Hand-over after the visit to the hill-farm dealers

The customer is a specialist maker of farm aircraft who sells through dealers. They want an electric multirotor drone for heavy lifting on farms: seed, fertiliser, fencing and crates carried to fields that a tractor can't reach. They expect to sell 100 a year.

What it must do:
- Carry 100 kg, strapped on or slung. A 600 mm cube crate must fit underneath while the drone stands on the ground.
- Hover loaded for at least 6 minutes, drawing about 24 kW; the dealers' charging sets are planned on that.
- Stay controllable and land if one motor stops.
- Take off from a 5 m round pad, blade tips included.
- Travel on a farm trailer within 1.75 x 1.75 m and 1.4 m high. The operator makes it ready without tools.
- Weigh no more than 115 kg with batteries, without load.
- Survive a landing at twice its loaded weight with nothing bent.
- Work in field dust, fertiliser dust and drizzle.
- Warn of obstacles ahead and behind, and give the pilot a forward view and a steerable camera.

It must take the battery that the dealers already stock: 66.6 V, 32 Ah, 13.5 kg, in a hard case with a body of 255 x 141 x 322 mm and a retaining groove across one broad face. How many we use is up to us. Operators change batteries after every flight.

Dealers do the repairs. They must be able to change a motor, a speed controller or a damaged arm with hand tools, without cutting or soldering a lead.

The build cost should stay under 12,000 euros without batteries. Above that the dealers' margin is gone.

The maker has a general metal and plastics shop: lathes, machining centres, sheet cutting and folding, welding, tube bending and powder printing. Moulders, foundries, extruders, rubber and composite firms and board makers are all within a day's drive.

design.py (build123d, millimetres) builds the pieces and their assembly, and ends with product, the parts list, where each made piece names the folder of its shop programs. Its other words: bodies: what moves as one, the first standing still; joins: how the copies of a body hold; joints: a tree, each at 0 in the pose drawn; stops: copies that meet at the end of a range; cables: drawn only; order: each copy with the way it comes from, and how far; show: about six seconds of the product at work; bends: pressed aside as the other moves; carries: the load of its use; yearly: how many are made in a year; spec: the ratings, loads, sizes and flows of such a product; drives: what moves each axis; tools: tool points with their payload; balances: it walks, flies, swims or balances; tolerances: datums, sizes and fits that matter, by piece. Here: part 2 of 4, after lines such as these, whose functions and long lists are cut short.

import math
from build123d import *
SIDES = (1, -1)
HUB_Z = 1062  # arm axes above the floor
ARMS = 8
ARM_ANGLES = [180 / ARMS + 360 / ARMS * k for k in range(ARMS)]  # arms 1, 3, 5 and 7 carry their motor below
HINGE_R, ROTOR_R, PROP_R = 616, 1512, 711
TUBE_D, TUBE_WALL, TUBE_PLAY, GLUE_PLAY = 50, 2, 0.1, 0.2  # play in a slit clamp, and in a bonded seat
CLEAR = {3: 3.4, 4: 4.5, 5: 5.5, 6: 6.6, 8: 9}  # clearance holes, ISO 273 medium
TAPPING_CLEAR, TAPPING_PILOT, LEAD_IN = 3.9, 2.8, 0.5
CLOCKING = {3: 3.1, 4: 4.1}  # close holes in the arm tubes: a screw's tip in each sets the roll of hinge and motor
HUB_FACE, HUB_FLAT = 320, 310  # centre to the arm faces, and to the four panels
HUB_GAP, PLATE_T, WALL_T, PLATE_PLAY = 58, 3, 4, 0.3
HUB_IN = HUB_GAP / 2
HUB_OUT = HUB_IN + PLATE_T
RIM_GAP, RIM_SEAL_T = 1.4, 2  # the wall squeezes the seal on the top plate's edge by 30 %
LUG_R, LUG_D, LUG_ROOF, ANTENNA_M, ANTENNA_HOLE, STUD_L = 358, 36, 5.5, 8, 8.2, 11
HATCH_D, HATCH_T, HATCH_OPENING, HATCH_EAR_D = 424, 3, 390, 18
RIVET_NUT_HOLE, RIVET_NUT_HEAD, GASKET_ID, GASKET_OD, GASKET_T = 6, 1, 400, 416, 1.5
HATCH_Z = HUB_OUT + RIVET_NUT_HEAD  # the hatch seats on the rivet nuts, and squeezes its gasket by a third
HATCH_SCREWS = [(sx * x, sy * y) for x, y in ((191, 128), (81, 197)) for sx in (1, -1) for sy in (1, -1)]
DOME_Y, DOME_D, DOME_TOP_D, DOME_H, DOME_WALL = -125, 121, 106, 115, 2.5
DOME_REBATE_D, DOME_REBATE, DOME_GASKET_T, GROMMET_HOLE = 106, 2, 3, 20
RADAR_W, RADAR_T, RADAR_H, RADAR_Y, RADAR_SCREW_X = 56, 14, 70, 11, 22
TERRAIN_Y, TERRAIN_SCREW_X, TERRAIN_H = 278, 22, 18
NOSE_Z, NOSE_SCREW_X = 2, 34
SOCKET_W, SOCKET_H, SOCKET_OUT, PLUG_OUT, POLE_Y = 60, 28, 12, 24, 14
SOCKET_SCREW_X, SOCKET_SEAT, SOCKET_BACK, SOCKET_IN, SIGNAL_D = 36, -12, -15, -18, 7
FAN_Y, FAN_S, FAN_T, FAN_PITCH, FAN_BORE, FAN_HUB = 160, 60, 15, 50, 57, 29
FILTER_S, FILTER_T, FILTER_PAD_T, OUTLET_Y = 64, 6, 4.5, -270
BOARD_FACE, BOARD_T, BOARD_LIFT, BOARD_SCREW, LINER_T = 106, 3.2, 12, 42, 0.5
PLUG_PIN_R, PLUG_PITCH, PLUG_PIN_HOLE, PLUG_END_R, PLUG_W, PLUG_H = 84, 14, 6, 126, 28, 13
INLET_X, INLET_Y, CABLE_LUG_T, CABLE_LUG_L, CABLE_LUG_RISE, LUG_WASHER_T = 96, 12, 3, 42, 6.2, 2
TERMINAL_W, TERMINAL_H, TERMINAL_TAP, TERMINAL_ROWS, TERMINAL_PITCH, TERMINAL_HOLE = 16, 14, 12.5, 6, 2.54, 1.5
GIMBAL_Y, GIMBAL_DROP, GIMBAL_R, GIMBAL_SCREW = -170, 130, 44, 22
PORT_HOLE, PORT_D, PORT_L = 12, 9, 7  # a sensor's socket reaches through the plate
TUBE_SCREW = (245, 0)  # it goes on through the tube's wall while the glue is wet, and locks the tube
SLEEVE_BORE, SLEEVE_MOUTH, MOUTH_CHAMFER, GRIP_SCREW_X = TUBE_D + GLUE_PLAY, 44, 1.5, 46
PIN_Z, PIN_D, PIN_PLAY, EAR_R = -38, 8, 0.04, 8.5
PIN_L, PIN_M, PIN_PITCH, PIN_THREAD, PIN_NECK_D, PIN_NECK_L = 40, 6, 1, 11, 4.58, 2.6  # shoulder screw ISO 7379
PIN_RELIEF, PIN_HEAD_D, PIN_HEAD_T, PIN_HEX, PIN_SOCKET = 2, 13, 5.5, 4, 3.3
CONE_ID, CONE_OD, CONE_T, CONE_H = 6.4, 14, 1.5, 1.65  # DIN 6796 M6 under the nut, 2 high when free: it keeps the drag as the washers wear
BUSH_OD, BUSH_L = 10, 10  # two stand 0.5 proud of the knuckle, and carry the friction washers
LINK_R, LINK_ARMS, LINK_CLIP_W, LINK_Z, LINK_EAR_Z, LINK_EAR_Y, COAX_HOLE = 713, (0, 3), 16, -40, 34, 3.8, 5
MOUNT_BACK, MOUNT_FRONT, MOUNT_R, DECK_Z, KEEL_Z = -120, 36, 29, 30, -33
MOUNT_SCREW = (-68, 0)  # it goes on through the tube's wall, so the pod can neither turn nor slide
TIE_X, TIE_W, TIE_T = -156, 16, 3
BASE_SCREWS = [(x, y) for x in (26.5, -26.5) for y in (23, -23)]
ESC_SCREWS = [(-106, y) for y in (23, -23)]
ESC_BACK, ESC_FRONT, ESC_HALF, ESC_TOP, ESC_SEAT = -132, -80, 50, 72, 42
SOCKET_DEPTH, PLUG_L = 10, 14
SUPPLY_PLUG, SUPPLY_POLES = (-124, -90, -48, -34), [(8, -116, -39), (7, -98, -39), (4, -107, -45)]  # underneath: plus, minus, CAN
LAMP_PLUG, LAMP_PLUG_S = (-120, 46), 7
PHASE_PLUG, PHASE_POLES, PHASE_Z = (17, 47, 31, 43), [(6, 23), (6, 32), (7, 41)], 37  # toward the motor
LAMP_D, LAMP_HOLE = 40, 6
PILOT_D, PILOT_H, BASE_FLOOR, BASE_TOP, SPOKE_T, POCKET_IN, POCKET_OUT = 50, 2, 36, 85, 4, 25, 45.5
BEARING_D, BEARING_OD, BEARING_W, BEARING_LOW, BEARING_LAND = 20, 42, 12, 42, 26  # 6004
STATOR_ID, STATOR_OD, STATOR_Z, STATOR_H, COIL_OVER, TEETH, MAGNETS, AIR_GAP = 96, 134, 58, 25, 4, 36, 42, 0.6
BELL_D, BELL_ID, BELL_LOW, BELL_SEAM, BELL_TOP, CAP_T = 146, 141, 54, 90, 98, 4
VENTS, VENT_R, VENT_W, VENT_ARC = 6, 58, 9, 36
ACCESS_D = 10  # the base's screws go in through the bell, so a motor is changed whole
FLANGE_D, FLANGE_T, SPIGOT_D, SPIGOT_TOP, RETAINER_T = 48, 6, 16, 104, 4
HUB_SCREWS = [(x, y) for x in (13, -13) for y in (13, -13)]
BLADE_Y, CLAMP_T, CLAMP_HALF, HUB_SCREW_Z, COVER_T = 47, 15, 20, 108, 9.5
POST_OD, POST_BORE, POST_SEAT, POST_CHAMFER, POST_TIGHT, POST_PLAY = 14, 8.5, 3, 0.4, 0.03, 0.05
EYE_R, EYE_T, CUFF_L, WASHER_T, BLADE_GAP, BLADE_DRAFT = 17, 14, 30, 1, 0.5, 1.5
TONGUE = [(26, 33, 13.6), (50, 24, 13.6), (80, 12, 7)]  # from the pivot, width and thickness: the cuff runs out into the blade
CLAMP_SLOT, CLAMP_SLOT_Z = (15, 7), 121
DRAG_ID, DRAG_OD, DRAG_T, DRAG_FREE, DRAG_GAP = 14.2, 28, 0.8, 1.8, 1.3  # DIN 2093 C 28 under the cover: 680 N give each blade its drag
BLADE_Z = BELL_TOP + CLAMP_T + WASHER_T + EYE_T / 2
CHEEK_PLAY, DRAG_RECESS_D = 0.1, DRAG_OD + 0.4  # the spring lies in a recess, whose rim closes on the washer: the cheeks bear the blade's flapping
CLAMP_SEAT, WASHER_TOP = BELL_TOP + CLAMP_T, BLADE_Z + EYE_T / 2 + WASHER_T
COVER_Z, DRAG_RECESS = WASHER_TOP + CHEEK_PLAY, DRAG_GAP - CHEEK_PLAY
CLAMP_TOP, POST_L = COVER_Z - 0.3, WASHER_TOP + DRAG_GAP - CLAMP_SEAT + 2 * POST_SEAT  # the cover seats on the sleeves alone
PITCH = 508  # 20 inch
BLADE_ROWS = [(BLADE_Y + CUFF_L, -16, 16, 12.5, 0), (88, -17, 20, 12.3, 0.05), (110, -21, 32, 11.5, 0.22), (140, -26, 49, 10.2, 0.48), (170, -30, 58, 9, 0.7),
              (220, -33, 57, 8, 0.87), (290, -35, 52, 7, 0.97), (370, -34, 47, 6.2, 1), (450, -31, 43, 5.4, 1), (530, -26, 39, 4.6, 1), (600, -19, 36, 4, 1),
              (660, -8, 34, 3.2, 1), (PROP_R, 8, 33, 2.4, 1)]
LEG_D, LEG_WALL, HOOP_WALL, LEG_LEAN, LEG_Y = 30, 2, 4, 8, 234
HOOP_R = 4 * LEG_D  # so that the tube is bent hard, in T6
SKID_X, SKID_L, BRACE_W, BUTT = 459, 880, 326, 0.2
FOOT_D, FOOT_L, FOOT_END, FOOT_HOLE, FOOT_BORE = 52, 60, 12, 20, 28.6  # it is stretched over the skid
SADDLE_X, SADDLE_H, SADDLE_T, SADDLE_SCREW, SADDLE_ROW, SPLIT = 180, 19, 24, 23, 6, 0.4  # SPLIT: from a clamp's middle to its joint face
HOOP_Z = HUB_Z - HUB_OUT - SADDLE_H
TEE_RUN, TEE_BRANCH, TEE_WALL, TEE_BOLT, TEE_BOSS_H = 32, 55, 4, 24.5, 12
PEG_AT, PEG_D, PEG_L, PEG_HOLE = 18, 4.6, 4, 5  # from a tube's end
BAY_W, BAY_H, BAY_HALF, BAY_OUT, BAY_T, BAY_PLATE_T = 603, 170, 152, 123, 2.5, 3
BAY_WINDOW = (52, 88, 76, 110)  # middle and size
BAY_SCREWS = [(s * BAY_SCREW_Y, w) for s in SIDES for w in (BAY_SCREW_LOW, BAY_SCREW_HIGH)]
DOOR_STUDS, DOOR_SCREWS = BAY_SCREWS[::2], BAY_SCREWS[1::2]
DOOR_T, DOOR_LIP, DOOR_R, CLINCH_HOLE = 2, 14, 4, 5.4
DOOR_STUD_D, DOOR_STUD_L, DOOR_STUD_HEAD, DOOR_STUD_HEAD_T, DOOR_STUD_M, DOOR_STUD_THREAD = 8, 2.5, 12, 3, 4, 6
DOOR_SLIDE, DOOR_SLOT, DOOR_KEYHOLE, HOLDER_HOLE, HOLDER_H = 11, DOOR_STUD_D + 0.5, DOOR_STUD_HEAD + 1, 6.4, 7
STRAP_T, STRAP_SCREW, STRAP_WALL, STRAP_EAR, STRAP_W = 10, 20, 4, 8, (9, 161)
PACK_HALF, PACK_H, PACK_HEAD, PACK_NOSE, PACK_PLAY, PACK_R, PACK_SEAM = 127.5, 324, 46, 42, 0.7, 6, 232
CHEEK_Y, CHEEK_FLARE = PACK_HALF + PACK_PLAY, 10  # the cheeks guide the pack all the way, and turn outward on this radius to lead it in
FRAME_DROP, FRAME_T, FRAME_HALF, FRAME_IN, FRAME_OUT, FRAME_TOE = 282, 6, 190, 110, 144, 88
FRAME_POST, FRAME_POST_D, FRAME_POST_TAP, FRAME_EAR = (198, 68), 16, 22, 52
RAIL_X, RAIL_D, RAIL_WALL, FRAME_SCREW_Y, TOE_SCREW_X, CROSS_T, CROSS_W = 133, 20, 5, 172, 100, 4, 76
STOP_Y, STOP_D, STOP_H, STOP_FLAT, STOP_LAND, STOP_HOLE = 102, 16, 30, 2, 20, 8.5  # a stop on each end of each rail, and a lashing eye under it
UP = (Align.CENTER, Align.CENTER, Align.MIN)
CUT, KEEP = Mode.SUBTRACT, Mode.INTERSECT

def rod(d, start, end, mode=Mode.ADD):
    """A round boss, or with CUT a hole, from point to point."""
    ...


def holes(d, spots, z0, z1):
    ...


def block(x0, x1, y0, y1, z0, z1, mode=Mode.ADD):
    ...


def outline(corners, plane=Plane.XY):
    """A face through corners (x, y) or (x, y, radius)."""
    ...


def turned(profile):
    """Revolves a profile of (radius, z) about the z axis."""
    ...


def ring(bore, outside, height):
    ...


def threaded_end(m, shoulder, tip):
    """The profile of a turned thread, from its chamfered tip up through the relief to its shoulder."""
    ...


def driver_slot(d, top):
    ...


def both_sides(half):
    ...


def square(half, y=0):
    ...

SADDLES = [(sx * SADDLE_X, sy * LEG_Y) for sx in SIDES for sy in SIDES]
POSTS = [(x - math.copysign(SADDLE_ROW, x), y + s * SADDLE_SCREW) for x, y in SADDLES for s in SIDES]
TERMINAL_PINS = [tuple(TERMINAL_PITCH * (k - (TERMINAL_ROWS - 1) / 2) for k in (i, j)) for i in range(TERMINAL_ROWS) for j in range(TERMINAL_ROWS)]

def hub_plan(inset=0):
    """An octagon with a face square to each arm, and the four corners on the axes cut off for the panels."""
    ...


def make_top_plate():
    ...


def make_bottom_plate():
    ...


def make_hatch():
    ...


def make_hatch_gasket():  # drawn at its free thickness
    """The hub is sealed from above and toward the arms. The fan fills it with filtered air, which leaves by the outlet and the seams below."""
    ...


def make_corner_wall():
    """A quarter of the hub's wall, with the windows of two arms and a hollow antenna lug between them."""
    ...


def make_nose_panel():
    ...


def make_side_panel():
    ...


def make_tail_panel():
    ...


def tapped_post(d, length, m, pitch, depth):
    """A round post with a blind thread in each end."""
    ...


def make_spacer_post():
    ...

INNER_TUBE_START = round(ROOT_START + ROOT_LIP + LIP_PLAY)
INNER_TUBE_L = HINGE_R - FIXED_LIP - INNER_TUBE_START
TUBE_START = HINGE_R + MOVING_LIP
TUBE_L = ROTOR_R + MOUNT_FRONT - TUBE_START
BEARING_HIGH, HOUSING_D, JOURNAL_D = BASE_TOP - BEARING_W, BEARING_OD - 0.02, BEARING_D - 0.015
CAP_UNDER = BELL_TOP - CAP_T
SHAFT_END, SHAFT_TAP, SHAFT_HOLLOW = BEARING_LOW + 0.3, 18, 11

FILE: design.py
SHAFT_LOWER = [(BEARING_D / 2 - 0.6, SHAFT_END), (JOURNAL_D / 2, SHAFT_END + 1), (JOURNAL_D / 2, BASE_TOP), (BEARING_LAND / 2, BASE_TOP), (BEARING_LAND / 2, CAP_UNDER - FLANGE_T), (FLANGE_D / 2, CAP_UNDER - FLANGE_T)]
SHAFT_UPPER = [(FLANGE_D / 2, CAP_UNDER), (SPIGOT_D / 2 - 0.015, CAP_UNDER), (SPIGOT_D / 2 - 0.015, SPIGOT_TOP - 0.6), (SPIGOT_D / 2 - 0.6, SPIGOT_TOP)]
HOLLOW_Z = SHAFT_END + SHAFT_TAP + 8


def make_motor_shaft():
    with BuildPart() as shaft:
        turned(SHAFT_LOWER + SHAFT_UPPER + [(SHAFT_HOLLOW / 2, SPIGOT_TOP), (SHAFT_HOLLOW / 2, HOLLOW_Z), (3.4, HOLLOW_Z - 0.76), (3.4, SHAFT_END + SHAFT_TAP), (4, SHAFT_END + SHAFT_TAP), (4, SHAFT_END)])
        holes(5, HUB_SCREWS, BASE_TOP, CAP_UNDER)
    return shaft.part


SPACER_L, SPACER_BORE, RETAINER_BORE = BEARING_HIGH - BEARING_LOW - BEARING_W, BEARING_D + 0.2, 8.5


def make_bearing_spacer():
    with BuildPart() as spacer:
        turned([(SPACER_BORE / 2, 0), (BEARING_LAND / 2, 0), (BEARING_LAND / 2, SPACER_L), (SPACER_BORE / 2, SPACER_L)])
    return spacer.part


def make_shaft_retainer():
    with BuildPart() as retainer:
        turned([(RETAINER_BORE / 2, 0), (BEARING_LAND / 2, 0), (BEARING_LAND / 2, RETAINER_T), (RETAINER_BORE / 2, RETAINER_T)])
    return retainer.part


CAP_SPIGOT = BELL_ID / 2 - 0.03
CAP_INSIDE = [(SPIGOT_D / 2, CAP_UNDER + LEAD_IN), (SPIGOT_D / 2 + LEAD_IN, CAP_UNDER), (CAP_SPIGOT - 3, CAP_UNDER), (CAP_SPIGOT - 3, BELL_SEAM - 5)]
CAP_RIM = [(CAP_SPIGOT - 0.5, BELL_SEAM - 5), (CAP_SPIGOT, BELL_SEAM - 4.5), (CAP_SPIGOT, BELL_SEAM), (BELL_D / 2, BELL_SEAM)]
CAP_EDGE = [(BELL_D / 2, BELL_TOP - 1.5), (BELL_D / 2 - 1.5, BELL_TOP)]


def cap_vent():
    with BuildSketch(Plane.XY.offset(CAP_UNDER)) as vent:
        SlotArc(Edge.make_circle(VENT_R, start_angle=-VENT_ARC / 2, end_angle=VENT_ARC / 2), VENT_W)
    return vent.sketch


def make_bell_cap():
    with BuildPart() as cap:
        turned(CAP_INSIDE + CAP_RIM + CAP_EDGE + [(SPIGOT_D / 2, BELL_TOP)])
        for angle in range(0, 360, 360 // VENTS):
            extrude(cap_vent().rotate(Axis.Z, angle), CAP_T, dir=(0, 0, 1), mode=CUT)
        holes(CLEAR[5], HUB_SCREWS, CAP_UNDER, BELL_TOP)
        holes(ACCESS_D, BASE_SCREWS, CAP_UNDER, BELL_TOP)
    return cap.part


BLADE_POSTS = [(0, s * BLADE_Y) for s in SIDES]
BLOCK_Y = BLADE_Y - EYE_R - BLADE_GAP
HUB_SCREW_WELL = 10


def clamp_slot():
    with BuildSketch(Plane.YZ) as slot:
        with Locations((0, CLAMP_SLOT_Z)):
            SlotOverall(*CLAMP_SLOT)
    return slot.sketch


def make_blade_clamp():
    with BuildPart() as clamp:
        with BuildSketch(Plane.XY.offset(BELL_TOP)):
            SlotCenterToCenter(2 * BLADE_Y, 2 * CLAMP_HALF, rotation=90)
        extrude(amount=CLAMP_T)
        with BuildSketch(Plane.XY.offset(CLAMP_SEAT)):
            RectangleRounded(2 * CLAMP_HALF, 2 * BLOCK_Y, 3)  # the block on which a folded blade stops
        extrude(amount=CLAMP_TOP - CLAMP_SEAT)
        holes(POST_OD - POST_TIGHT, BLADE_POSTS, CLAMP_SEAT - POST_SEAT, CLAMP_SEAT)
        holes(SPIGOT_D, [(0, 0)], BELL_TOP, CLAMP_TOP)
        with Locations((0, 0, BELL_TOP)):
            Cone(SPIGOT_D / 2 + LEAD_IN, SPIGOT_D / 2, LEAD_IN, align=UP, mode=CUT)
        holes(CLEAR[5], HUB_SCREWS, BELL_TOP, CLAMP_TOP)
        holes(HUB_SCREW_WELL, HUB_SCREWS, HUB_SCREW_Z, CLAMP_TOP)
        holes(8, BLADE_POSTS, BELL_TOP, CLAMP_SEAT)
        extrude(clamp_slot(), CLAMP_HALF, both=True, mode=CUT)
    return clamp.part


def make_blade_sleeve():
    r = POST_OD / 2
    with BuildPart() as sleeve:
        turned([(POST_BORE / 2, 0), (r - POST_CHAMFER, 0), (r, POST_CHAMFER), (r, POST_L - POST_CHAMFER), (r - POST_CHAMFER, POST_L), (POST_BORE / 2, POST_L)])
    return sleeve.part


def cover_window():
    with BuildSketch() as window:
        with Locations((0, 16)):
            SlotOverall(22, 12, rotation=90)
    return window.sketch


def make_clamp_cover():
    with BuildPart() as cover:
        with BuildSketch() as plan:
            Rectangle(28, 2 * BLADE_Y)
            with Locations(BLADE_POSTS):
                Circle(EYE_R)
            fillet(plan.vertices().filter_by(lambda v: abs(v.Y) < BLADE_Y - 1), 8)
            for angle in (0, 180):
                add(cover_window(), rotation=angle, mode=CUT)
        extrude(amount=COVER_T)
        holes(DRAG_RECESS_D, BLADE_POSTS, 0, DRAG_RECESS)
        holes(POST_OD + POST_PLAY, BLADE_POSTS, 0, DRAG_RECESS + POST_SEAT)
        holes(POST_BORE, BLADE_POSTS, 0, COVER_T)
    return cover.part


def blade_camber(row, x):
    """Height of a section's camber line, on the slope that the pitch has at its radius."""
    radius, lead, trail, _, share = row
    return share * (0.14 * (x - lead) * (trail - x) / (trail - lead) - x * PITCH / (2 * math.pi * radius))


def blade_section(row):
    """A cambered section: the leading edge looks toward -x and lies higher."""
    radius, lead, trail, thick, _ = row
    skins = []
    for side in SIDES:
        points = []
        for f in ((1 - math.cos(math.pi * k / 10)) / 2 for k in range(11)):
            half = 1.3 * thick * math.sqrt(f) * (1 - f) + 0.4 * f**0.5
            x = lead + f * (trail - lead)
            points.append(Vector(x, radius - BLADE_Y, blade_camber(row, x) + side * half))
        skins.append(points)
    upper, lower = (Edge.make_spline(p, parameters=list(range(11))) for p in skins)
    return Wire([upper, Edge.make_line(skins[0][-1], skins[1][-1]), lower])


def blade_cuff():
    with BuildPart() as cuff:
        with BuildSketch():
            Circle(EYE_R)
            Rectangle(2 * EYE_R, 2 * CUFF_L, align=(Align.CENTER, Align.MIN))
        extrude(amount=EYE_T / 2, both=True, taper=BLADE_DRAFT)
        block(-CUFF_L, CUFF_L, -CUFF_L, CUFF_L, -EYE_T, EYE_T, KEEP)
        for y, width, thick in TONGUE:
            with BuildSketch(Plane.XZ.offset(-y)):
                RectangleRounded(width, thick, thick / 4)
        loft()
    return cuff.part


def make_upper_blade():
    """Turns anticlockwise seen from above."""
    with BuildPart() as blade:
        add(Solid.make_loft([blade_section(row) for row in BLADE_ROWS]))
        add(blade_cuff())
        holes(POST_OD + POST_PLAY, [(0, 0)], -EYE_T, EYE_T)
    return blade.part


def make_lower_blade():
    """Turns clockwise seen from above, and blows away from its pod."""
    with BuildPart() as blade:
        add(make_upper_blade())
        mirror(about=Plane.XY, mode=Mode.REPLACE)
    return blade.part


# ---------------------------------------------------------------- landing gear and battery bays
LEAN = math.radians(LEG_LEAN)
SKID_Z = FOOT_D / 2
LEG_END = LEG_D / 2 + BUTT
HOOP_TURN = 90 - LEG_LEAN
HOOP_TANGENT = HOOP_R * math.tan(math.radians(HOOP_TURN / 2))
HOOP_CORNER = SKID_X - (HOOP_Z - SKID_Z) * math.tan(LEAN)
LEG_FOOT = (SKID_X - LEG_END * math.sin(LEAN), SKID_Z + LEG_END * math.cos(LEAN))
BRACE_L = 2 * (LEG_Y - LEG_END)


def make_leg_hoop():
    with BuildPart() as hoop:
        with BuildLine(Plane.XZ) as path:
            FilletPolyline(LEG_FOOT, (HOOP_CORNER, HOOP_Z), (-HOOP_CORNER, HOOP_Z), (-LEG_FOOT[0], LEG_FOOT[1]), radius=HOOP_R)
        with BuildSketch(Plane((LEG_FOOT[0], 0, LEG_FOOT[1]), z_dir=(-math.sin(LEAN), 0, math.cos(LEAN)))):
            Circle(LEG_D / 2)
            Circle(LEG_D / 2 - HOOP_WALL, mode=CUT)
        sweep(path=path.wire())
        for s in SIDES:
            with Locations(Rot(0, 0, 90 - 90 * s) * Pos(SKID_X, 0, SKID_Z) * Rot(0, -LEG_LEAN, 0)):
                with Locations((0, 0, LEG_END + PEG_AT), (0, 0, BRACE_W)):
                    Cylinder(PEG_HOLE / 2, 2 * LEG_D, rotation=(0, 90, 0), mode=CUT)
    return hoop.part


def tube(d, wall, length, pegs=None):
    """A straight tube along y, about its middle, with holes for the tees' pegs that far from it."""
    with BuildPart() as piece:
        with BuildSketch(Plane.XZ):
            Circle(d / 2)
            Circle(d / 2 - wall, mode=CUT)
        extrude(amount=length / 2, both=True)
        for s in SIDES if pegs else ():
            rod(PEG_HOLE, (-d, s * pegs, 0), (d, s * pegs, 0), CUT)
    return piece.part


def make_skid():
    return tube(LEG_D, LEG_WALL, SKID_L, LEG_Y)


def make_leg_brace():
    return tube(LEG_D, LEG_WALL, BRACE_L, BRACE_L / 2 - PEG_AT)


POST_ROW, CAP_ROW = ([(x, s * SADDLE_SCREW) for s in SIDES] for x in (-SADDLE_ROW, SADDLE_ROW))


def clamp_half(cap_hole):
    """Half of a split pipe clamp; the tube runs along x. One row of screws closes the clamp, the other goes on into the hub."""
    half = SADDLE_SCREW + 7
    with BuildPart() as clamp:
        extrude(outline([(-half, SPLIT), (half, SPLIT), (half, SADDLE_H, 2), (-half, SADDLE_H, 2)], Plane.YZ), SADDLE_T / 2, both=True)
        rod(LEG_D, (-SADDLE_T, 0, 0), (SADDLE_T, 0, 0), CUT)
        holes(CLEAR[5], POST_ROW, 0, SADDLE_H)
        holes(cap_hole, CAP_ROW, 0, SADDLE_H)
    return clamp.part


def make_hoop_saddle():
    return clamp_half(5)


def make_hoop_cap():
    return clamp_half(CLEAR[5])


BAY_IN, STRAP_HALF = -LEG_D / 2 - STRAP_WALL, STRAP_SCREW + 4.5


def make_leg_strap():
    """The outer half of a split collar, with the threads."""
    with BuildPart() as strap:
        with BuildSketch() as plan:
            Circle(LEG_D / 2 + STRAP_WALL)
            RectangleRounded(2 * STRAP_EAR, 2 * STRAP_HALF, 2)
            fillet(plan.vertices().filter_by(lambda v: LEG_D / 2 < abs(v.Y) < STRAP_SCREW), 0.8)
            Circle(LEG_D / 2, mode=CUT)
        extrude(amount=STRAP_T / 2, both=True)
        block(SPLIT, LEG_D, -LEG_D, LEG_D, -STRAP_T, STRAP_T, KEEP)
        for s in SIDES:
            rod(4, (0, s * STRAP_SCREW, 0), (LEG_D, s * STRAP_SCREW, 0), CUT)
    return strap.part


def make_leg_seat():
    """The inner half, on which the bay plate lies."""
    with BuildPart() as seat:
        extrude(outline(both_sides([(-SPLIT, STRAP_HALF), (BAY_IN, STRAP_HALF, 2)])), STRAP_T / 2, both=True)
        holes(LEG_D, [(0, 0)], -STRAP_T, STRAP_T)
        for s in SIDES:
            rod(CLEAR[4], (0, s * STRAP_SCREW, 0), (BAY_IN, s * STRAP_SCREW, 0), CUT)
    return seat.part


def tee_body():
    r = LEG_D / 2 + TEE_WALL
    with BuildPart() as body:
        rod(2 * r, (0, -TEE_RUN, 0), (0, TEE_RUN, 0))
        rod(2 * r - 0.6, (0, 0, 0), (0, 0, TEE_BRANCH))
        web = [(-TEE_RUN + 0.5, 0), (TEE_RUN - 0.5, 0), (TEE_RUN - 0.5, TEE_BOLT + 3, 4), (r - 4, TEE_BRANCH - 10), (4 - r, TEE_BRANCH - 10), (0.5 - TEE_RUN, TEE_BOLT + 3, 4)]
        extrude(outline(web, Plane.YZ.offset(SPLIT)), TEE_WALL, taper=2)
        with Locations(Plane((SPLIT, -TEE_BOLT, TEE_BOLT), z_dir=(1, 0, 0))):
            Cone(4.6, 4.3, TEE_BOSS_H, align=UP)
        extrude(outline([(-TEE_RUN, -r - 2), (TEE_RUN, -r - 2), (TEE_RUN, TEE_BRANCH), (-TEE_RUN, TEE_BRANCH)], Plane.YZ.offset(SPLIT)), r, taper=3, mode=KEEP)
    return body.part


def make_tee_half():
    """Two alike make a split tee: the run lies along y, the branch along z."""
    with BuildPart() as tee:
        add(tee_body())
        rod(LEG_D, (0, -TEE_RUN - 1, 0), (0, TEE_RUN + 1, 0), CUT)
        rod(LEG_D - 0.02, (0, 0, 0), (0, 0, TEE_BRANCH + 1), CUT)
        with Locations([Plane((LEG_D / 2 + 1, 0, z), z_dir=(-1, 0, 0)) for z in (0, LEG_END + PEG_AT)]):  # a peg locks each tube
            Cylinder(PEG_D / 2, PEG_L, align=UP)
        rod(4.6, (0, TEE_BOLT, TEE_BOLT), (LEG_D, TEE_BOLT, TEE_BOLT), CUT)
        with Locations(Plane((SPLIT, -TEE_BOLT, TEE_BOLT), z_dir=(1, 0, 0))):  # the pilot for the other half's screw
            Cone(1.75, 1.62, TEE_BOSS_H, align=UP, mode=CUT)
    return tee.part


def foot_outside():
    r = FOOT_D / 2
    grooves = [p for z in (FOOT_L / 3, 2 * FOOT_L / 3) for p in ((r, z - 3, 1), (r - 3.5, z - 1.5), (r - 3.5, z + 1.5), (r, z + 3, 1))]
    return [(r, 0, 6), *grooves, (r, FOOT_L, 6)]


def make_skid_foot():
    """The skid goes in at z = 0."""
    with BuildPart() as foot:
        turned([(FOOT_BORE / 2, 0), *foot_outside(), (FOOT_HOLE / 2, FOOT_L), (FOOT_HOLE / 2, FOOT_L - FOOT_END), (FOOT_BORE / 2, FOOT_L - FOOT_END)])
    return foot.part


BAY_RELIEF = 12
STRAP_SCREWS = [(sy * LEG_Y + s * STRAP_SCREW, w) for sy in SIDES for w in STRAP_W for s in SIDES]


def make_bay_plate():
    """Lies on the inner side of two legs; flat, with y along it and x up the legs."""
    with BuildPart() as plate:
        with BuildSketch():
            with Locations((BAY_H / 2, 0)):
                RectangleRounded(BAY_H, 2 * (LEG_Y + STRAP_SCREW + 8), 4)
                with Locations((0, 60), (0, -60)):
                    RectangleRounded(BAY_H - 56, 96, 16, mode=CUT)
                with Locations((0, 183), (0, -183)):
                    RectangleRounded(BAY_H - 56, 52, 16, mode=CUT)
        extrude(amount=BAY_PLATE_T)
        holes(CLEAR[4], [(w, y) for y, w in STRAP_SCREWS + BAY_SCREWS], 0, BAY_PLATE_T)
    return plate.part


def channel(x0, x1, y0, y1, t, r, plane):
    """A bent U of thickness t and outside radius r, open toward y1."""
    return outline([(x0, y1), (x0, y0, r), (x1, y0, r), (x1, y1), (x1 - t, y1), (x1 - t, y0 + t, r - t), (x0 + t, y0 + t, r - t), (x0 + t, y1)], plane)


FLOOR_WINDOW, WINDOW_R = (84, 200), 14
DOOR_LIP_HALF = PACK_HALF - PACK_R


def make_bay_tray():
    """A floor and two cheeks that guide the pack; the cheeks' flanges turn outward, and take the screws."""
    with BuildPart() as cheek:
        extrude(channel(BAY_IN, BAY_OUT, CHEEK_Y, BAY_HALF, BAY_T, CHEEK_FLARE, Plane.XY.offset(BAY_RELIEF)), BAY_H - BAY_RELIEF)
        mirror(about=Plane.XZ)
    with BuildPart() as tray:
        floor = channel(-CHEEK_Y - BAY_T, CHEEK_Y + BAY_T, 0, BAY_RELIEF, BAY_T, 2 * BAY_T, Plane.YZ.offset(BAY_IN + CHEEK_FLARE))
        extrude(floor, BAY_OUT - BAY_IN - 2 * CHEEK_FLARE)
        add(cheek.part)
        with BuildSketch(Plane.XZ):
            with Locations(BAY_WINDOW[:2]):
                RectangleRounded(*BAY_WINDOW[2:], WINDOW_R)
        extrude(amount=BAY_HALF, both=True, mode=CUT)
        with BuildSketch():
            with Locations(((BAY_IN + BAY_OUT) / 2, 0)):
                RectangleRounded(*FLOOR_WINDOW, WINDOW_R)
        extrude(amount=BAY_T, mode=CUT)
        for y, w in BAY_SCREWS:
            rod(CLINCH_HOLE, (BAY_IN, y, w), (BAY_OUT, y, w), CUT)
    return tray.part


def door_keyholes():
    """Seen flat, with x up the door. One runs out at the door's edge."""
    with BuildSketch() as keyholes:
        for y, w in DOOR_STUDS:
            with Locations((w, y + DOOR_SLIDE / 2)):
                SlotCenterToCenter(DOOR_SLIDE, DOOR_SLOT, rotation=90)
            with Locations((w, y + DOOR_SLIDE)):
                Circle(DOOR_KEYHOLE / 2)
    return keyholes.sketch


def make_bay_door():
    """Its lip lies in a groove of the pack and holds it down. It slides sideways onto two studs, and two captive screws lock it."""
    t = DOOR_T
    with BuildPart() as door:
        side = [(0, 0), (t, 0), (t, BAY_H + 2 * t, 2 * t), (t - DOOR_LIP, BAY_H + 2 * t), (t - DOOR_LIP, BAY_H + t), (0, BAY_H + t, t)]
        extrude(outline(side, Plane.XZ), DOOR_LIP_HALF, both=True)
        with BuildSketch(Plane.YZ):
            RectangleRounded(2 * BAY_HALF, BAY_H - t, DOOR_R, align=(Align.CENTER, Align.MIN))
        extrude(amount=t)
        extrude(Plane((t, 0, 0), x_dir=(0, 0, 1), z_dir=(-1, 0, 0)) * door_keyholes(), t, mode=CUT)
        for y, w in DOOR_SCREWS:
            rod(HOLDER_HOLE, (0, y, w), (t, y, w), CUT)
    return door.part


DOOR_STUD_TOP = DOOR_STUD_L + DOOR_STUD_HEAD_T
DOOR_STUD_BODY = [(DOOR_STUD_D / 2, 0), (DOOR_STUD_D / 2, DOOR_STUD_L), (DOOR_STUD_HEAD / 2 - 0.4, DOOR_STUD_L), (DOOR_STUD_HEAD / 2, DOOR_STUD_L + 0.4), (DOOR_STUD_HEAD / 2, DOOR_STUD_TOP)]


def make_door_stud():
    """Its shoulder spans the clinch nut's hole, and seats on 27 mm2 of the bay's flange."""
    with BuildPart() as stud:
        turned([(0, -DOOR_STUD_THREAD), *threaded_end(DOOR_STUD_M, 0, -DOOR_STUD_THREAD), *DOOR_STUD_BODY, (0, DOOR_STUD_TOP)])
        driver_slot(DOOR_STUD_HEAD, DOOR_STUD_TOP)
    return stud.part


# ---------------------------------------------------------------- payload frame
FRAME_POST_L = FRAME_DROP - HUB_OUT
RAIL_SCREWS = [(RAIL_X, s * FRAME_SCREW_Y) for s in SIDES]
TOE_SCREWS = [(TOE_SCREW_X, s * FRAME_SCREW_Y) for s in SIDES]
RAIL_STOPS, STOP_SEAT = [(RAIL_X, s * STOP_Y) for s in SIDES], RAIL_D / 2 - STOP_FLAT


def make_payload_side():
    x, y = FRAME_POST
    half = [(FRAME_OUT, y - FRAME_EAR, 6), (x + 19, y, 11), (FRAME_OUT, y + FRAME_EAR, 6), (FRAME_OUT, FRAME_HALF, 3), (FRAME_TOE, FRAME_HALF, 3),
            (FRAME_TOE, FRAME_HALF - 46, 3), (FRAME_IN, FRAME_HALF - 46, 4)]
    with BuildPart() as side:
        extrude(outline(both_sides(half)), FRAME_T)
        holes(CLEAR[8], [(x, y), (x, -y), *RAIL_STOPS], 0, FRAME_T)
        holes(CLEAR[5], RAIL_SCREWS, 0, FRAME_T)
        holes(5, TOE_SCREWS, 0, FRAME_T)
    return side.part


def make_payload_cross_plate():
    with BuildPart() as plate:
        with BuildSketch():
            with Locations((0, CROSS_W / 2 - FRAME_HALF + FRAME_SCREW_Y)):
                RectangleRounded(2 * FRAME_OUT, CROSS_W, 3)
        extrude(amount=CROSS_T)
        holes(CLEAR[5], [(s * x, 0) for s in SIDES for x in (RAIL_X, TOE_SCREW_X)], 0, CROSS_T)
    return plate.part


def make_payload_rail():
    with BuildPart() as piece:
        add(tube(RAIL_D, RAIL_WALL, 2 * FRAME_HALF))
        holes(5, [(0, y) for _, y in RAIL_SCREWS], -RAIL_D, 0)
        for _, y in RAIL_STOPS:
            block(-RAIL_D, RAIL_D, y - STOP_LAND / 2, y + STOP_LAND / 2, STOP_SEAT, RAIL_D, CUT)
        holes(STOP_HOLE, [(0, y) for _, y in RAIL_STOPS], -RAIL_D, RAIL_D)
    return piece.part


def make_payload_post():
    return tapped_post(FRAME_POST_D, FRAME_POST_L, 8, 1.25, FRAME_POST_TAP)


# ---------------------------------------------------------------- bought units
def carbon_tube(length, sleeve_at):
    """With the hole for the screws of its hinge sleeve."""
    with BuildPart() as piece:
        rod(TUBE_D, (0, 0, 0), (length, 0, 0))
        rod(TUBE_D - 2 * TUBE_WALL, (0, 0, 0), (length, 0, 0), CUT)
        rod(CLOCKING[3], (sleeve_at, -TUBE_D, 0), (sleeve_at, TUBE_D, 0), CUT)
    return piece.part


def make_inner_tube():
    with BuildPart() as piece:
        add(carbon_tube(INNER_TUBE_L, HINGE_R - GRIP_SCREW_X - INNER_TUBE_START))
        holes(CLOCKING[4], [(TUBE_SCREW[0] - INNER_TUBE_START, 0)], 0, TUBE_D)
    return piece.part


def make_arm_tube():
    with BuildPart() as piece:
        add(carbon_tube(TUBE_L, HINGE_R + GRIP_SCREW_X - TUBE_START))
        holes(CLOCKING[4], [(ROTOR_R + MOUNT_SCREW[0] - TUBE_START, 0)], -TUBE_D, TUBE_D)  # through both walls, for a motor above or below
    return piece.part


def make_antenna_arm_tube():
    with BuildPart() as piece:
        add(make_arm_tube())
        holes(COAX_HOLE, [(LINK_R - TUBE_START, 0)], -TUBE_D, 0)
    return piece.part


def make_blade_tie():  # its turns are drawn as one
    """In flight it lies wound on the tube. For transport it goes round the tube and both folded blades, and keeps the rotor from turning."""
    return ring(TUBE_D, TUBE_D + 2 * TIE_T, TIE_W)

def make_drag_spring():  # drawn at its free height
    with BuildPart() as disc:
        turned([(DRAG_OD / 2, 0), (DRAG_OD / 2, DRAG_T), (DRAG_ID / 2, DRAG_FREE), (DRAG_ID / 2, DRAG_FREE - DRAG_T)])
    return disc.part


def make_rim_seal():  # drawn at its free thickness
    with BuildPart() as seal:
        extrude(hub_plan(WALL_T + RIM_GAP - RIM_SEAL_T), PLATE_T)
        extrude(hub_plan(WALL_T + RIM_GAP), PLATE_T, mode=CUT)
    return seal.part


def make_stator():
    yoke, tip = STATOR_ID / 2 + 5, STATOR_OD / 2
    with BuildPart() as stator:
        with BuildSketch(Plane.XY.offset(STATOR_Z)):
            Circle(tip)
            Circle(STATOR_ID / 2, mode=CUT)
            with PolarLocations(yoke + 8, TEETH, 180 / TEETH):
                Rectangle(16, 1.2, mode=CUT)
        extrude(amount=STATOR_H)
        with BuildSketch(Plane.XY.offset(STATOR_Z - COIL_OVER)):
            with PolarLocations((yoke + tip) / 2 - 0.5, TEETH):
                Rectangle(11, 7.6)
        extrude(amount=STATOR_H + 2 * COIL_OVER)
    return stator.part


def make_magnet_ring():
    inner = STATOR_OD / 2 + AIR_GAP
    with BuildPart() as rotor:
        turned([(BELL_ID / 2, BELL_LOW), (BELL_D / 2, BELL_LOW), (BELL_D / 2, BELL_SEAM), (BELL_ID / 2, BELL_SEAM)])
        with PolarLocations(inner, MAGNETS):
            block(0, BELL_ID / 2 - inner + 0.5, -4.2, 4.2, STATOR_Z, STATOR_Z + STATOR_H)
    return rotor.part


def make_speed_controller():
    with BuildPart() as case:
        across = [(-ESC_HALF, DECK_Z), (ESC_HALF, DECK_Z), (ESC_HALF, ESC_TOP - 12), (ESC_HALF - 9, ESC_TOP - 4), (30, ESC_TOP - 4), (26, ESC_TOP),
                  (-26, ESC_TOP), (-30, ESC_TOP - 4), (9 - ESC_HALF, ESC_TOP - 4), (-ESC_HALF, ESC_TOP - 12)]
        extrude(outline(across, Plane.YZ.offset(ESC_BACK)), ESC_FRONT - ESC_BACK)
        extrude(outline([(ESC_BACK, DECK_Z), (ESC_FRONT, DECK_Z), (ESC_FRONT, ESC_TOP - 6), (ESC_FRONT - 6, ESC_TOP), (ESC_BACK + 6, ESC_TOP), (ESC_BACK, ESC_TOP - 6)], Plane.XZ), ESC_HALF, both=True, mode=KEEP)
        block(ESC_BACK, ESC_BACK + 3, -24, 24, DECK_Z + 6, ESC_TOP - 12, CUT)
        holes(CLEAR[5], ESC_SCREWS, DECK_Z, ESC_TOP)
        holes(9.5, ESC_SCREWS, ESC_SEAT, ESC_TOP)
        for d, x, y in SUPPLY_POLES + [(LAMP_PLUG_S - 3, *LAMP_PLUG)]:
            holes(d, [(x, y)], DECK_Z, DECK_Z + SOCKET_DEPTH)
        for d, y in PHASE_POLES:
            rod(d, (ESC_FRONT - SOCKET_DEPTH, y, PHASE_Z), (ESC_FRONT, y, PHASE_Z), CUT)
    return case.part


def make_controller_plug():
    """The outer end of an arm's harness. Like the plug at the hub's end, it passes through tubes and hinge."""
    with BuildPart() as plug:
        block(*SUPPLY_PLUG, DECK_Z - PLUG_L, DECK_Z)
        for d, x, y in SUPPLY_POLES:
            rod(d, (x, y, DECK_Z), (x, y, DECK_Z + SOCKET_DEPTH - 1))
    return plug.part


def make_phase_plug():
    """The end of the motor's three leads; with the guard off, it is drawn from the side."""
    with BuildPart() as plug:
        block(ESC_FRONT, ESC_FRONT + PLUG_L, *PHASE_PLUG)
        for d, y in PHASE_POLES:
            rod(d, (ESC_FRONT - SOCKET_DEPTH + 1, y, PHASE_Z), (ESC_FRONT, y, PHASE_Z))
    return plug.part


def make_lamp_plug():
    with BuildPart() as plug:
        block(-LAMP_PLUG_S / 2, LAMP_PLUG_S / 2, -LAMP_PLUG_S / 2, LAMP_PLUG_S / 2, -LAMP_PLUG_S, 0)
        rod(LAMP_PLUG_S - 3, (0, 0, 0), (0, 0, SOCKET_DEPTH - 1))
    return plug.part


def make_pod_lamp():
    with BuildPart() as lamp:
        turned([(0, 0), (LAMP_D / 2, 0), (LAMP_D / 2 - 1, 1.5), (0, 2)])
    return lamp.part


def make_battery_pack():
    """In the bay's coordinates."""
    inner, outer, head = BAY_IN + PACK_PLAY, BAY_OUT - PACK_PLAY, PACK_H - PACK_HEAD
    plan = both_sides([(outer, PACK_HALF, PACK_R), (inner, PACK_HALF, PACK_R)])
    with BuildPart() as seam:
        block(inner - 1, outer + 1, -PACK_HALF - 1, PACK_HALF + 1, PACK_SEAM, PACK_SEAM + 2)
        extrude(outline(both_sides([(outer - 1, PACK_HALF - 1, PACK_R - 1), (inner + 1, PACK_HALF - 1, PACK_R - 1)])), PACK_H, mode=CUT)
    with BuildPart() as pack:
        extrude(outline(plan, Plane.XY.offset(BAY_T)), PACK_H - BAY_T)
        chamfer(pack.edges().group_by(Axis.Z)[0], 3)
        chamfer(pack.edges().group_by(Axis.Z)[-1], 5)
        extrude(outline(both_sides([(outer + 3, PACK_HALF + 3, 8), (inner - 2, PACK_HALF + 3, 8)]), Plane.XY.offset(head - 8)), 8)  # the lid's rim
        extrude(outline([(inner + 8, head), (inner - PACK_NOSE, head + 8, 4), (inner - PACK_NOSE, PACK_H, 8), (inner + 8, PACK_H)], Plane.XZ), 62, both=True)  # terminal head
        for s in SIDES:
            block(38, 56, s * 68, s * 116, PACK_H - 22, PACK_H, CUT)  # grips
            for x in (30, 58):  # two sunk panels in each end, with a rib between them
                block(x, x + 24, s * (PACK_HALF - 3), s * PACK_HALF, 30, head - 30, CUT)
        add(seam.part, mode=CUT)
        block(outer - DOOR_LIP, outer, -PACK_HALF, PACK_HALF, BAY_H + DOOR_T - PACK_PLAY, BAY_H + 2 * DOOR_T + PACK_PLAY, CUT)
        block(outer - 3, outer, -PACK_HALF, PACK_HALF, BAY_H - 1, BAY_H + DOOR_T, CUT)
    return pack.part


def make_power_socket():
    """On a side panel, whose outer face is x = 0."""
    with BuildPart() as socket:
        with BuildSketch(Plane.YZ.offset(SOCKET_IN)):
            RectangleRounded(SOCKET_W, SOCKET_H, 8)
        extrude(amount=SOCKET_OUT - SOCKET_IN)
        block(SOCKET_BACK, SOCKET_SEAT, -SOCKET_SCREW_X - 5, SOCKET_SCREW_X + 5, -8, 8)
        for s in SIDES:
            rod(TAPPING_CLEAR, (SOCKET_BACK, s * SOCKET_SCREW_X, 0), (0, s * SOCKET_SCREW_X, 0), CUT)
            rod(10 + s, (-WALL_T, s * POLE_Y, 0), (SOCKET_OUT, s * POLE_Y, 0), CUT)  # unlike poles key the plug: the larger is plus
        rod(SIGNAL_D, (0, 0, 0), (SOCKET_OUT, 0, 0), CUT)
    return socket.part


def make_pack_plug():
    with BuildPart() as plug:
        with BuildSketch(Plane.YZ.offset(SOCKET_OUT)):
            RectangleRounded(SOCKET_W, SOCKET_H, 8)
        extrude(amount=PLUG_OUT - SOCKET_OUT)
        chamfer(plug.faces().sort_by(Axis.X)[-1].edges(), 1.5)
        for s in SIDES:
            rod(10 + s, (-2, s * POLE_Y, 0), (SOCKET_OUT, s * POLE_Y, 0))
        rod(SIGNAL_D, (2, 0, 0), (SOCKET_OUT, 0, 0))  # the shroud of the four signal pins
    return plug.part


def make_arm_plug():  # the board's socket and the lead's plug are drawn mated, as one
    with BuildPart() as plug:
        half, start = PLUG_W / 2, PLUG_PIN_R - 6
        extrude(outline([(-half, 0), (half, 0), (half, PLUG_H - 3), (half - 3, PLUG_H), (-half, PLUG_H)], Plane.YZ.offset(start)), PLUG_END_R - start)
        block(BOARD_FACE + 2, BOARD_FACE + 2.6, -half, half, PLUG_H - 1, PLUG_H, CUT)
    return plug.part


def make_board_terminal():
    """A brass block that carries its lug clear of the board; the screw's pull stays in the block."""
    with BuildPart() as terminal:
        Box(TERMINAL_W, TERMINAL_W, TERMINAL_H, align=UP)
        with Locations([(x, y, -BOARD_T - 0.3) for x, y in TERMINAL_PINS]):
            Cylinder(TERMINAL_HOLE / 2 + 0.02, BOARD_T + 0.3, align=UP)  # square pins are drawn round
        holes(8, [(0, 0)], TERMINAL_H - TERMINAL_TAP, TERMINAL_H)
    return terminal.part


def make_cable_lug():
    with BuildPart() as lug:
        block(-8, 16, -8, 8, 0, CABLE_LUG_T)
        rod(12, (14, 0, CABLE_LUG_RISE), (CABLE_LUG_L, 0, CABLE_LUG_RISE))
        holes(8.4, [(0, 0)], 0, CABLE_LUG_T)
    return lug.part


def module(size):
    with BuildPart() as case:
        Box(*size, align=UP)
        chamfer(case.edges().group_by(Axis.Z)[-1], 1.5)
    return case.part


def make_obstacle_radar():
    with BuildPart() as radar:
        add(module((RADAR_W, RADAR_T, RADAR_H)))
        holes(3, [(s * RADAR_SCREW_X, 0) for s in SIDES], 0, 7)
    return radar.part


def make_terrain_radar():
    with BuildPart() as radar:
        add(module((64, 44, TERRAIN_H)))
        rod(PORT_D, (0, 0, 0), (0, 0, -PORT_L))
        holes(3, [(s * TERRAIN_SCREW_X, 0) for s in SIDES], 0, 7)
    return radar.part


def make_pilot_camera():
    """A lens between two lamps; it looks along +x."""
    with BuildPart() as camera:
        with BuildSketch(Plane.YZ):
            SlotOverall(104, 36)
        extrude(amount=14)
        chamfer(camera.faces().sort_by(Axis.X)[-1].edges(), 2.5)
        block(0, 12, -26, 26, 0, 21)
        rod(15, (14, 0, 0), (18, 0, 0))
        rod(10, (17, 0, 0), (18, 0, 0), CUT)
        for s in SIDES:
            rod(21, (11.5, s * NOSE_SCREW_X, 0), (14, s * NOSE_SCREW_X, 0), CUT)
            rod(3, (0, s * NOSE_SCREW_X, 0), (7, s * NOSE_SCREW_X, 0), CUT)
    return camera.part


def make_night_lamp():
    with BuildPart() as lamp:
        turned([(0, 0), (10, 0), (10, 2), (6, 3.5), (0, 4)])
    return lamp.part


def antenna(profile):
    with BuildPart() as piece:
        turned([(0, -STUD_L), (ANTENNA_M / 2, -STUD_L), (ANTENNA_M / 2, 0), *profile])
    return piece.part


def make_satellite_antenna():
    return antenna([(13.5, 0), (13.5, 6), (12, 50, 3), (0, 50)])


def make_whip_antenna():
    return antenna([(6.5, 0), (6.5, 14), (5.5, 16), (4.5, 156, 3), (0, 156)])


def make_link_antenna():
    return antenna([(7.5, 0), (7.5, 14), (6, 18), (4.5, 147, 3), (0, 147)])


GIMBAL_TOP, PAN_Z, ROLL_Y, CAMERA_HALF = GIMBAL_DROP - HUB_OUT, 66, 53, 31


def make_gimbal_base():
    """The four parts of the gimbal lie about the camera's middle."""
    with BuildPart() as base:
        block(-28, 28, -28, 28, GIMBAL_TOP - 6, GIMBAL_TOP)
        block(-28, 28, -28, 28, GIMBAL_TOP - 19, GIMBAL_TOP - 16)
        with Locations([(x, y, GIMBAL_TOP - 11) for x, y in square(19)]):
            Sphere(6.5)  # dampers
        rod(40, (0, 0, PAN_Z), (0, 0, GIMBAL_TOP - 19))
        rod(PORT_D, (0, 0, GIMBAL_TOP), (0, 0, GIMBAL_TOP + PORT_L))
        holes(10, [(0, 0)], PAN_Z, PAN_Z + 10)
        holes(3, square(GIMBAL_SCREW), GIMBAL_TOP - 5.5, GIMBAL_TOP)
    return base.part


def make_gimbal_pan_arm():
    with BuildPart() as arm:
        rod(40, (0, 0, GIMBAL_R + 4), (0, 0, PAN_Z - 0.1))
        rod(9.9, (0, 0, PAN_Z - 1), (0, 0, PAN_Z + 9))
        extrude(outline([(0, 56), (ROLL_Y + 19, 56, 22), (ROLL_Y + 19, 0), (ROLL_Y + 11, 0), (ROLL_Y + 11, 48.5, 14), (0, 48.5)], Plane.YZ), 13, both=True)
        rod(36, (0, ROLL_Y, 0), (0, ROLL_Y + 18, 0))
        rod(10, (0, ROLL_Y, 0), (0, ROLL_Y + 10, 0), CUT)
    return arm.part


def make_gimbal_yoke():
    with BuildPart() as yoke:
        Sphere(GIMBAL_R)
        extrude(outline([(-39, 0), (39, 0), (39, ROLL_Y - 0.1, 16), (-39, ROLL_Y - 0.1, 16)]), 11, both=True)
        rod(2 * GIMBAL_R + 2, (-CAMERA_HALF - 0.1, 0, 0), (CAMERA_HALF + 0.1, 0, 0), CUT)
        rod(9.9, (0, ROLL_Y - 1, 0), (0, ROLL_Y + 9, 0))
        rod(10, (-CAMERA_HALF - 7, 0, 0), (CAMERA_HALF + 7, 0, 0), CUT)
    return yoke.part


def make_gimbal_camera():
    with BuildPart() as camera:
        Sphere(GIMBAL_R)
        block(-CAMERA_HALF, CAMERA_HALF, 7 - GIMBAL_R, GIMBAL_R, -GIMBAL_R, GIMBAL_R, KEEP)
        rod(9.9, (-CAMERA_HALF - 6, 0, 0), (CAMERA_HALF + 6, 0, 0))
        for d, x, z in ((20, -9, 5), (12, 12, 6), (11, 0, -14)):  # zoom lens, wide lens, range finder
            rod(d, (x, -GIMBAL_R, z), (x, 10 - GIMBAL_R, z), CUT)
    return camera.part


def make_fan_frame():
    with BuildPart() as frame:
        with BuildSketch():
            RectangleRounded(FAN_S, FAN_S, 4)
            Circle(FAN_BORE / 2, mode=CUT)
        extrude(amount=FAN_T)
        Cylinder(FAN_HUB / 2, 2.4, align=UP)
        with PolarLocations(0, 3, -90):
            block(0, FAN_BORE / 2 + 0.5, -1.9, 1.9, 0, 2.4)
        holes(4.3, square(FAN_PITCH / 2), 0, FAN_T)
    return frame.part


def make_fan_rotor():
    with BuildPart() as rotor:
        rod(FAN_HUB, (0, 0, 2.8), (0, 0, FAN_T - 0.5))
        with PolarLocations(FAN_HUB / 2 + 5, 7), Locations((0, 0, 8.7)):
            Box(15, 14, 1, rotation=(40, 0, 0))
    return rotor.part


def make_filter_frame():
    with BuildPart() as frame:
        with BuildSketch():
            RectangleRounded(FILTER_S, FILTER_S, 5)
            Circle(FAN_BORE / 2, mode=CUT)
        extrude(amount=FILTER_T)
        with BuildSketch():
            with GridLocations(11, 0, 5, 1):
                Rectangle(2, FAN_S)
        extrude(amount=FILTER_T - FILTER_PAD_T)
        holes(CLEAR[4], square(FAN_PITCH / 2), 0, FILTER_T)
    return frame.part


def make_air_filter():
    with BuildPart() as pad:
        rod(FAN_BORE, (0, 0, FILTER_T - FILTER_PAD_T), (0, 0, FILTER_T))
    return pad.part


def make_outlet_filter():
    with BuildPart() as pad:
        Box(78, 48, 5, align=UP)
    return pad.part


def make_lashing_eye():
    with BuildPart() as eye:
        turned([(0, 0), (10, 0), (10, 3), (7, 10), (0, 10)])
        with Locations((0, 0, 18)):
            Torus(14, 4, rotation=(90, 0, 0))
        holes(8, [(0, 0)], 0, 12)
    return eye.part


def make_hatch_nut():
    """As set: its neck fills the hole, and has folded to a collar behind the plate."""
    neck = RIVET_NUT_HOLE / 2
    collar = [(2.95, -PLATE_T - 1.2), (4.05, -PLATE_T - 1.2, 0.55), (4.05, -PLATE_T, 0.55), (neck, -PLATE_T)]
    with BuildPart() as nut:
        turned([(0, -15), (2.55, -15), (2.95, -14.6), *collar, (neck, 0), (4.5, 0), (4.5, RIVET_NUT_HEAD), (2.35, RIVET_NUT_HEAD), (2.35, -4.2), (2, -4.2), (2, -12), (0, -12)])
    return nut.part


def make_clinch_nut():
    with BuildPart() as nut:
        turned([(2, -0.9), (CLINCH_HOLE / 2, -0.9), (CLINCH_HOLE / 2, 0), (3.95, 0), (3.95, 2), (2, 2)])
    return nut.part


def make_grommet():
    seat, bore, under = GROMMET_HOLE / 2 - 0.05, GROMMET_HOLE / 2 - 1.5, -HATCH_T - 0.2
    with BuildPart() as grommet:
        turned([(bore, 1.5, 0.8), (seat + 1.8, 1.5, 0.8), (seat + 1.8, 0), (seat, 0), (seat, under), (seat + 0.55, under), (seat - 0.5, under - 3.5), (bore, under - 3.5)])
        with PolarLocations(bore, 4):
            block(-1, 3, -1, 1, under - 3.5, -0.5, CUT)
    return grommet.part


def make_rail_plug():
    r = RAIL_D / 2 - RAIL_WALL + 0.02
    with BuildPart() as plug:
        turned([(0, 2), (RAIL_D / 2, 2, 1.5), (RAIL_D / 2, 0), (r, 0), (r, -9), (r - 0.8, -10), (r - 1.8, -10), (r - 1.8, 0), (0, 0)])
    return plug.part


def make_hinge_bush():
    """As pressed in, with its running play."""
    bore, r = (PIN_D + PIN_PLAY) / 2, BUSH_OD / 2
    with BuildPart() as bush:
        turned([(bore, 0), (r - 0.2, 0), (r, 0.4), (r, BUSH_L), (bore, BUSH_L)])
    return bush.part


def make_hinge_pin():
    """Its shoulder ends at z = 0, inside the far ear, so that the nut draws the ears together."""
    down = (Align.CENTER, Align.CENTER, Align.MAX)
    with BuildPart() as pin:
        with Locations((0, 0, PIN_L + PIN_HEAD_T)):
            Cylinder(PIN_HEAD_D / 2, PIN_HEAD_T, align=down)
        chamfer(pin.edges().group_by(Axis.Z)[-1], 0.04 * PIN_HEAD_D)
        with BuildSketch(Plane.XY.offset(PIN_L + PIN_HEAD_T)):
            RegularPolygon(PIN_HEX / 2, 6, major_radius=False)
        extrude(amount=-PIN_SOCKET, mode=CUT)
        with Locations((0, 0, PIN_L)):
            Cylinder(0.47 * PIN_D, PIN_RELIEF, align=down)
        with Locations((0, 0, PIN_L - PIN_RELIEF)):
            Cylinder(PIN_D / 2, PIN_L - PIN_RELIEF, align=down)
        chamfer(pin.edges().group_by(Axis.Z)[0], 0.03 * PIN_D)
        Cylinder(PIN_NECK_D / 2, PIN_NECK_L, align=down)
        with Locations((0, 0, -PIN_NECK_L)):
            Cylinder(PIN_M / 2, PIN_THREAD - PIN_NECK_L, align=down)
        chamfer(pin.edges().group_by(Axis.Z)[0], 0.6 * PIN_PITCH)
    return pin.part


def make_hinge_spring():  # drawn as tightened
    with BuildPart() as disc:
        turned([(CONE_OD / 2, 0), (CONE_OD / 2, CONE_T), (CONE_ID / 2, CONE_H), (CONE_ID / 2, CONE_H - CONE_T)])
    return disc.part


def lock_nut(m):
    """ISO 10511, with its nylon ring."""
    flats, height, ring_top = {5: (8, 4.7, 6.2), 6: (10, 5.2, 7)}[m]
    with BuildPart() as nut:
        add(hexagon(flats, height, m))
        turned([(m / 2, height), (0.47 * flats, height), (0.4 * flats, ring_top), (m / 2, ring_top)])
    return nut.part


def dowel(d, length):
    with BuildPart() as pin:
        Cylinder(d / 2, length, align=UP)
        chamfer(pin.edges().filter_by(GeomType.CIRCLE), d / 10)
    return pin.part


def screw(d, length, head, key):
    """head: its profile from the bearing face up to the rim of its top."""
    with BuildPart() as piece:
        top = head[-1][1]
        turned([(0, -length), (0.4 * d, -length), (d / 2, 0.1 * d - length), (d / 2, 0), *head, (0, top)])
        with BuildSketch(Plane.XY.offset(top)):
            RegularPolygon(key / 2, 6, major_radius=False)
        extrude(amount=-0.55 * top, mode=CUT)
    return piece.part


def cap_screw(d, length):
    r = {3: 5.5, 4: 7, 5: 8.5, 6: 10, 8: 13}[d] / 2
    return screw(d, length, [(r, 0), (r, 0.9 * d), (r - 0.1 * d, d)], {3: 2.5, 4: 3, 5: 4, 6: 5, 8: 6}[d])


def button_screw(d, length):
    r, h = {3: 5.7, 4: 7.6, 5: 9.5, 6: 10.5, 8: 14}[d] / 2, 0.55 * d
    return screw(d, length, [(r, 0), (r, 0.15 * h), (0.8 * r, 0.6 * h), (0.45 * r, h)], {3: 2, 4: 2.5, 5: 3, 6: 4, 8: 5}[d])


def tapping_screw(length, d=3.5):
    r, h = {3.5: (3.3, 2.9), 4.2: (4, 3.5)}[d]
    return screw(d, length, [(r, 0), (r, 0.55 * h), (0.65 * r, h)], 2)


def set_screw(d, length):
    with BuildPart() as piece:
        turned([(0, -length), (0.39 * d, -length), (d / 2, 0.12 * d - length), (d / 2, 0), (0, 0)])
        with BuildSketch():
            RegularPolygon(d / 4, 6, major_radius=False)
        extrude(amount=-0.39 * d, mode=CUT)
    return piece.part


def make_screw_holder():
    with BuildPart() as holder:
        turned([(2.1, 0.1 - DOOR_T), (HOLDER_HOLE / 2, 0.1 - DOOR_T), (HOLDER_HOLE / 2, 0), (5, 0), (5, HOLDER_H), (2.1, HOLDER_H)])
    return holder.part


DOOR_SCREW_L = HOLDER_H + DOOR_T + BAY_T + 3


def make_door_screw():
    with BuildPart() as piece:
        turned([(0, -DOOR_SCREW_L), (2, -DOOR_SCREW_L), (2, 0), (6.1, 0), (6.5, 0.4), (6.5, 6.6), (6.1, 7), (0, 7)])
    return piece.part


def hexagon(flats, height, bore, depth=None, stud=0):
    """A nut or a standoff."""
    with BuildPart() as piece:
        with BuildSketch():
            RegularPolygon(flats / 2, 6, major_radius=False)
        extrude(amount=height)
        holes(bore, [(0, 0)], height - (depth or height), height)
        if stud:
            rod(bore, (0, 0, 0), (0, 0, -stud))
    return piece.part


# ---------------------------------------------------------------- places
def facing(point, way):
    return Location(Plane(point, z_dir=way))


def standing(frame, spots, z):
    """Places at height z that look up."""
    return [frame * Pos(x, y, z) for x, y in spots]


def hanging(frame, spots, z):
    return [frame * Pos(x, y, z) * Rot(180, 0, 0) for x, y in spots]


def each(frames, places):
    return [frame * place for frame in frames for place in places]


HERE = Location()
HUB = Pos(0, 0, HUB_Z)
ARM = [HUB * Rot(0, 0, a) for a in ARM_ANGLES]
HINGE = [arm * Pos(HINGE_R, 0, 0) for arm in ARM]
POD = [arm * Pos(ROTOR_R, 0, 0) * Rot(0 if k % 2 else 180, 0, 0) for k, arm in enumerate(ARM)]
BLADES = [Rot(0, 0, a) * Pos(0, BLADE_Y, BLADE_Z) for a in (0, 180)]
QUARTER = [HUB * Rot(0, 0, a) for a in range(0, 360, 90)]
RIGHT, TAIL, LEFT, NOSE = (q * Pos(HUB_FLAT, 0, 0) for q in QUARTER)
CORNER = [q * Rot(0, 0, 45) for q in QUARTER]
LUG = [corner * Pos(LUG_R, 0, HUB_OUT) for corner in CORNER]
LINK = [ARM[k] * Pos(LINK_R, 0, 0) for k in LINK_ARMS]
DOME = HUB * Pos(0, DOME_Y, HATCH_Z + HATCH_T)
GIMBAL = HUB * Pos(0, GIMBAL_Y, -GIMBAL_DROP)
FAN, FILTER = HUB * Pos(0, FAN_Y, FAN_T - HUB_IN) * Rot(180, 0, 0), HUB * Pos(0, FAN_Y, -HUB_OUT - FILTER_T)  # the fan blows upward, into the hub
LEG = [Rot(0, 0, a) * Pos(SKID_X, 0, SKID_Z) * Rot(0, -LEG_LEAN, 0) for a in (0, 180)]
BAY = [leg * Pos(0, 0, BAY_W) for leg in LEG]
TEES = each(LEG, [Pos(0, s * LEG_Y, 0) for s in SIDES] + [Pos(0, s * LEG_Y, BRACE_W) * Rot(s * 90, 0, 0) for s in SIDES])
FEET = each(LEG, [facing((0, s * (SKID_L / 2 - FOOT_L + FOOT_END), 0), (0, s, 0)) for s in SIDES])
FRAME = [HUB * Rot(0, 0, a) * Pos(0, 0, -FRAME_DROP - FRAME_T) for a in (0, 180)]
PLAIN_ARMS = [k for k in range(ARMS) if k not in LINK_ARMS]
X, Y, Z = Vector(1, 0, 0), Vector(0, 1, 0), Vector(0, 0, 1)
SADDLE = [Pos(x, y, HOOP_Z) * Rot(0, 0, 180 * (x < 0)) for x, y in SADDLES]
COLLARS = each(BAY, [Pos(0, s * LEG_Y, w) for s in SIDES for w in STRAP_W])
HALVES = each(TEES, [HERE, Rot(0, 0, 180)])

if __name__ == "__main__":
    m3x8, m4x10, m5x10, m5x20, m8x20, tapping = button_screw(3, 8), button_screw(4, 10), button_screw(5, 10), cap_screw(5, 20), button_screw(8, 20), tapping_screw(13)
    assembly = Compound(children=[
        HUB * Pos(0, 0, -HUB_OUT) * make_bottom_plate(),  # Bottom plate-1
        HUB * Pos(0, 0, HUB_IN) * make_top_plate(),  # Top plate-1
        HUB * Pos(0, 0, HUB_IN) * make_rim_seal(),  # Rim seal-1
        HUB * Pos(0, 0, HUB_OUT) * make_hatch_gasket(),  # Hatch gasket-1
        *(standing(HUB, HATCH_SCREWS, HUB_OUT) * make_hatch_nut()),  # Hatch nut
        HUB * Pos(0, 0, HATCH_Z) * make_hatch(),  # Hatch-1
        *(CORNER * make_corner_wall()),  # Corner wall
        NOSE * make_nose_panel(),  # Nose panel-1
        TAIL * make_tail_panel(),  # Tail panel-1
        *([RIGHT, LEFT] * make_side_panel()),  # Side panel
        *(standing(HUB, POSTS, -HUB_IN) * make_spacer_post()),  # Spacer post
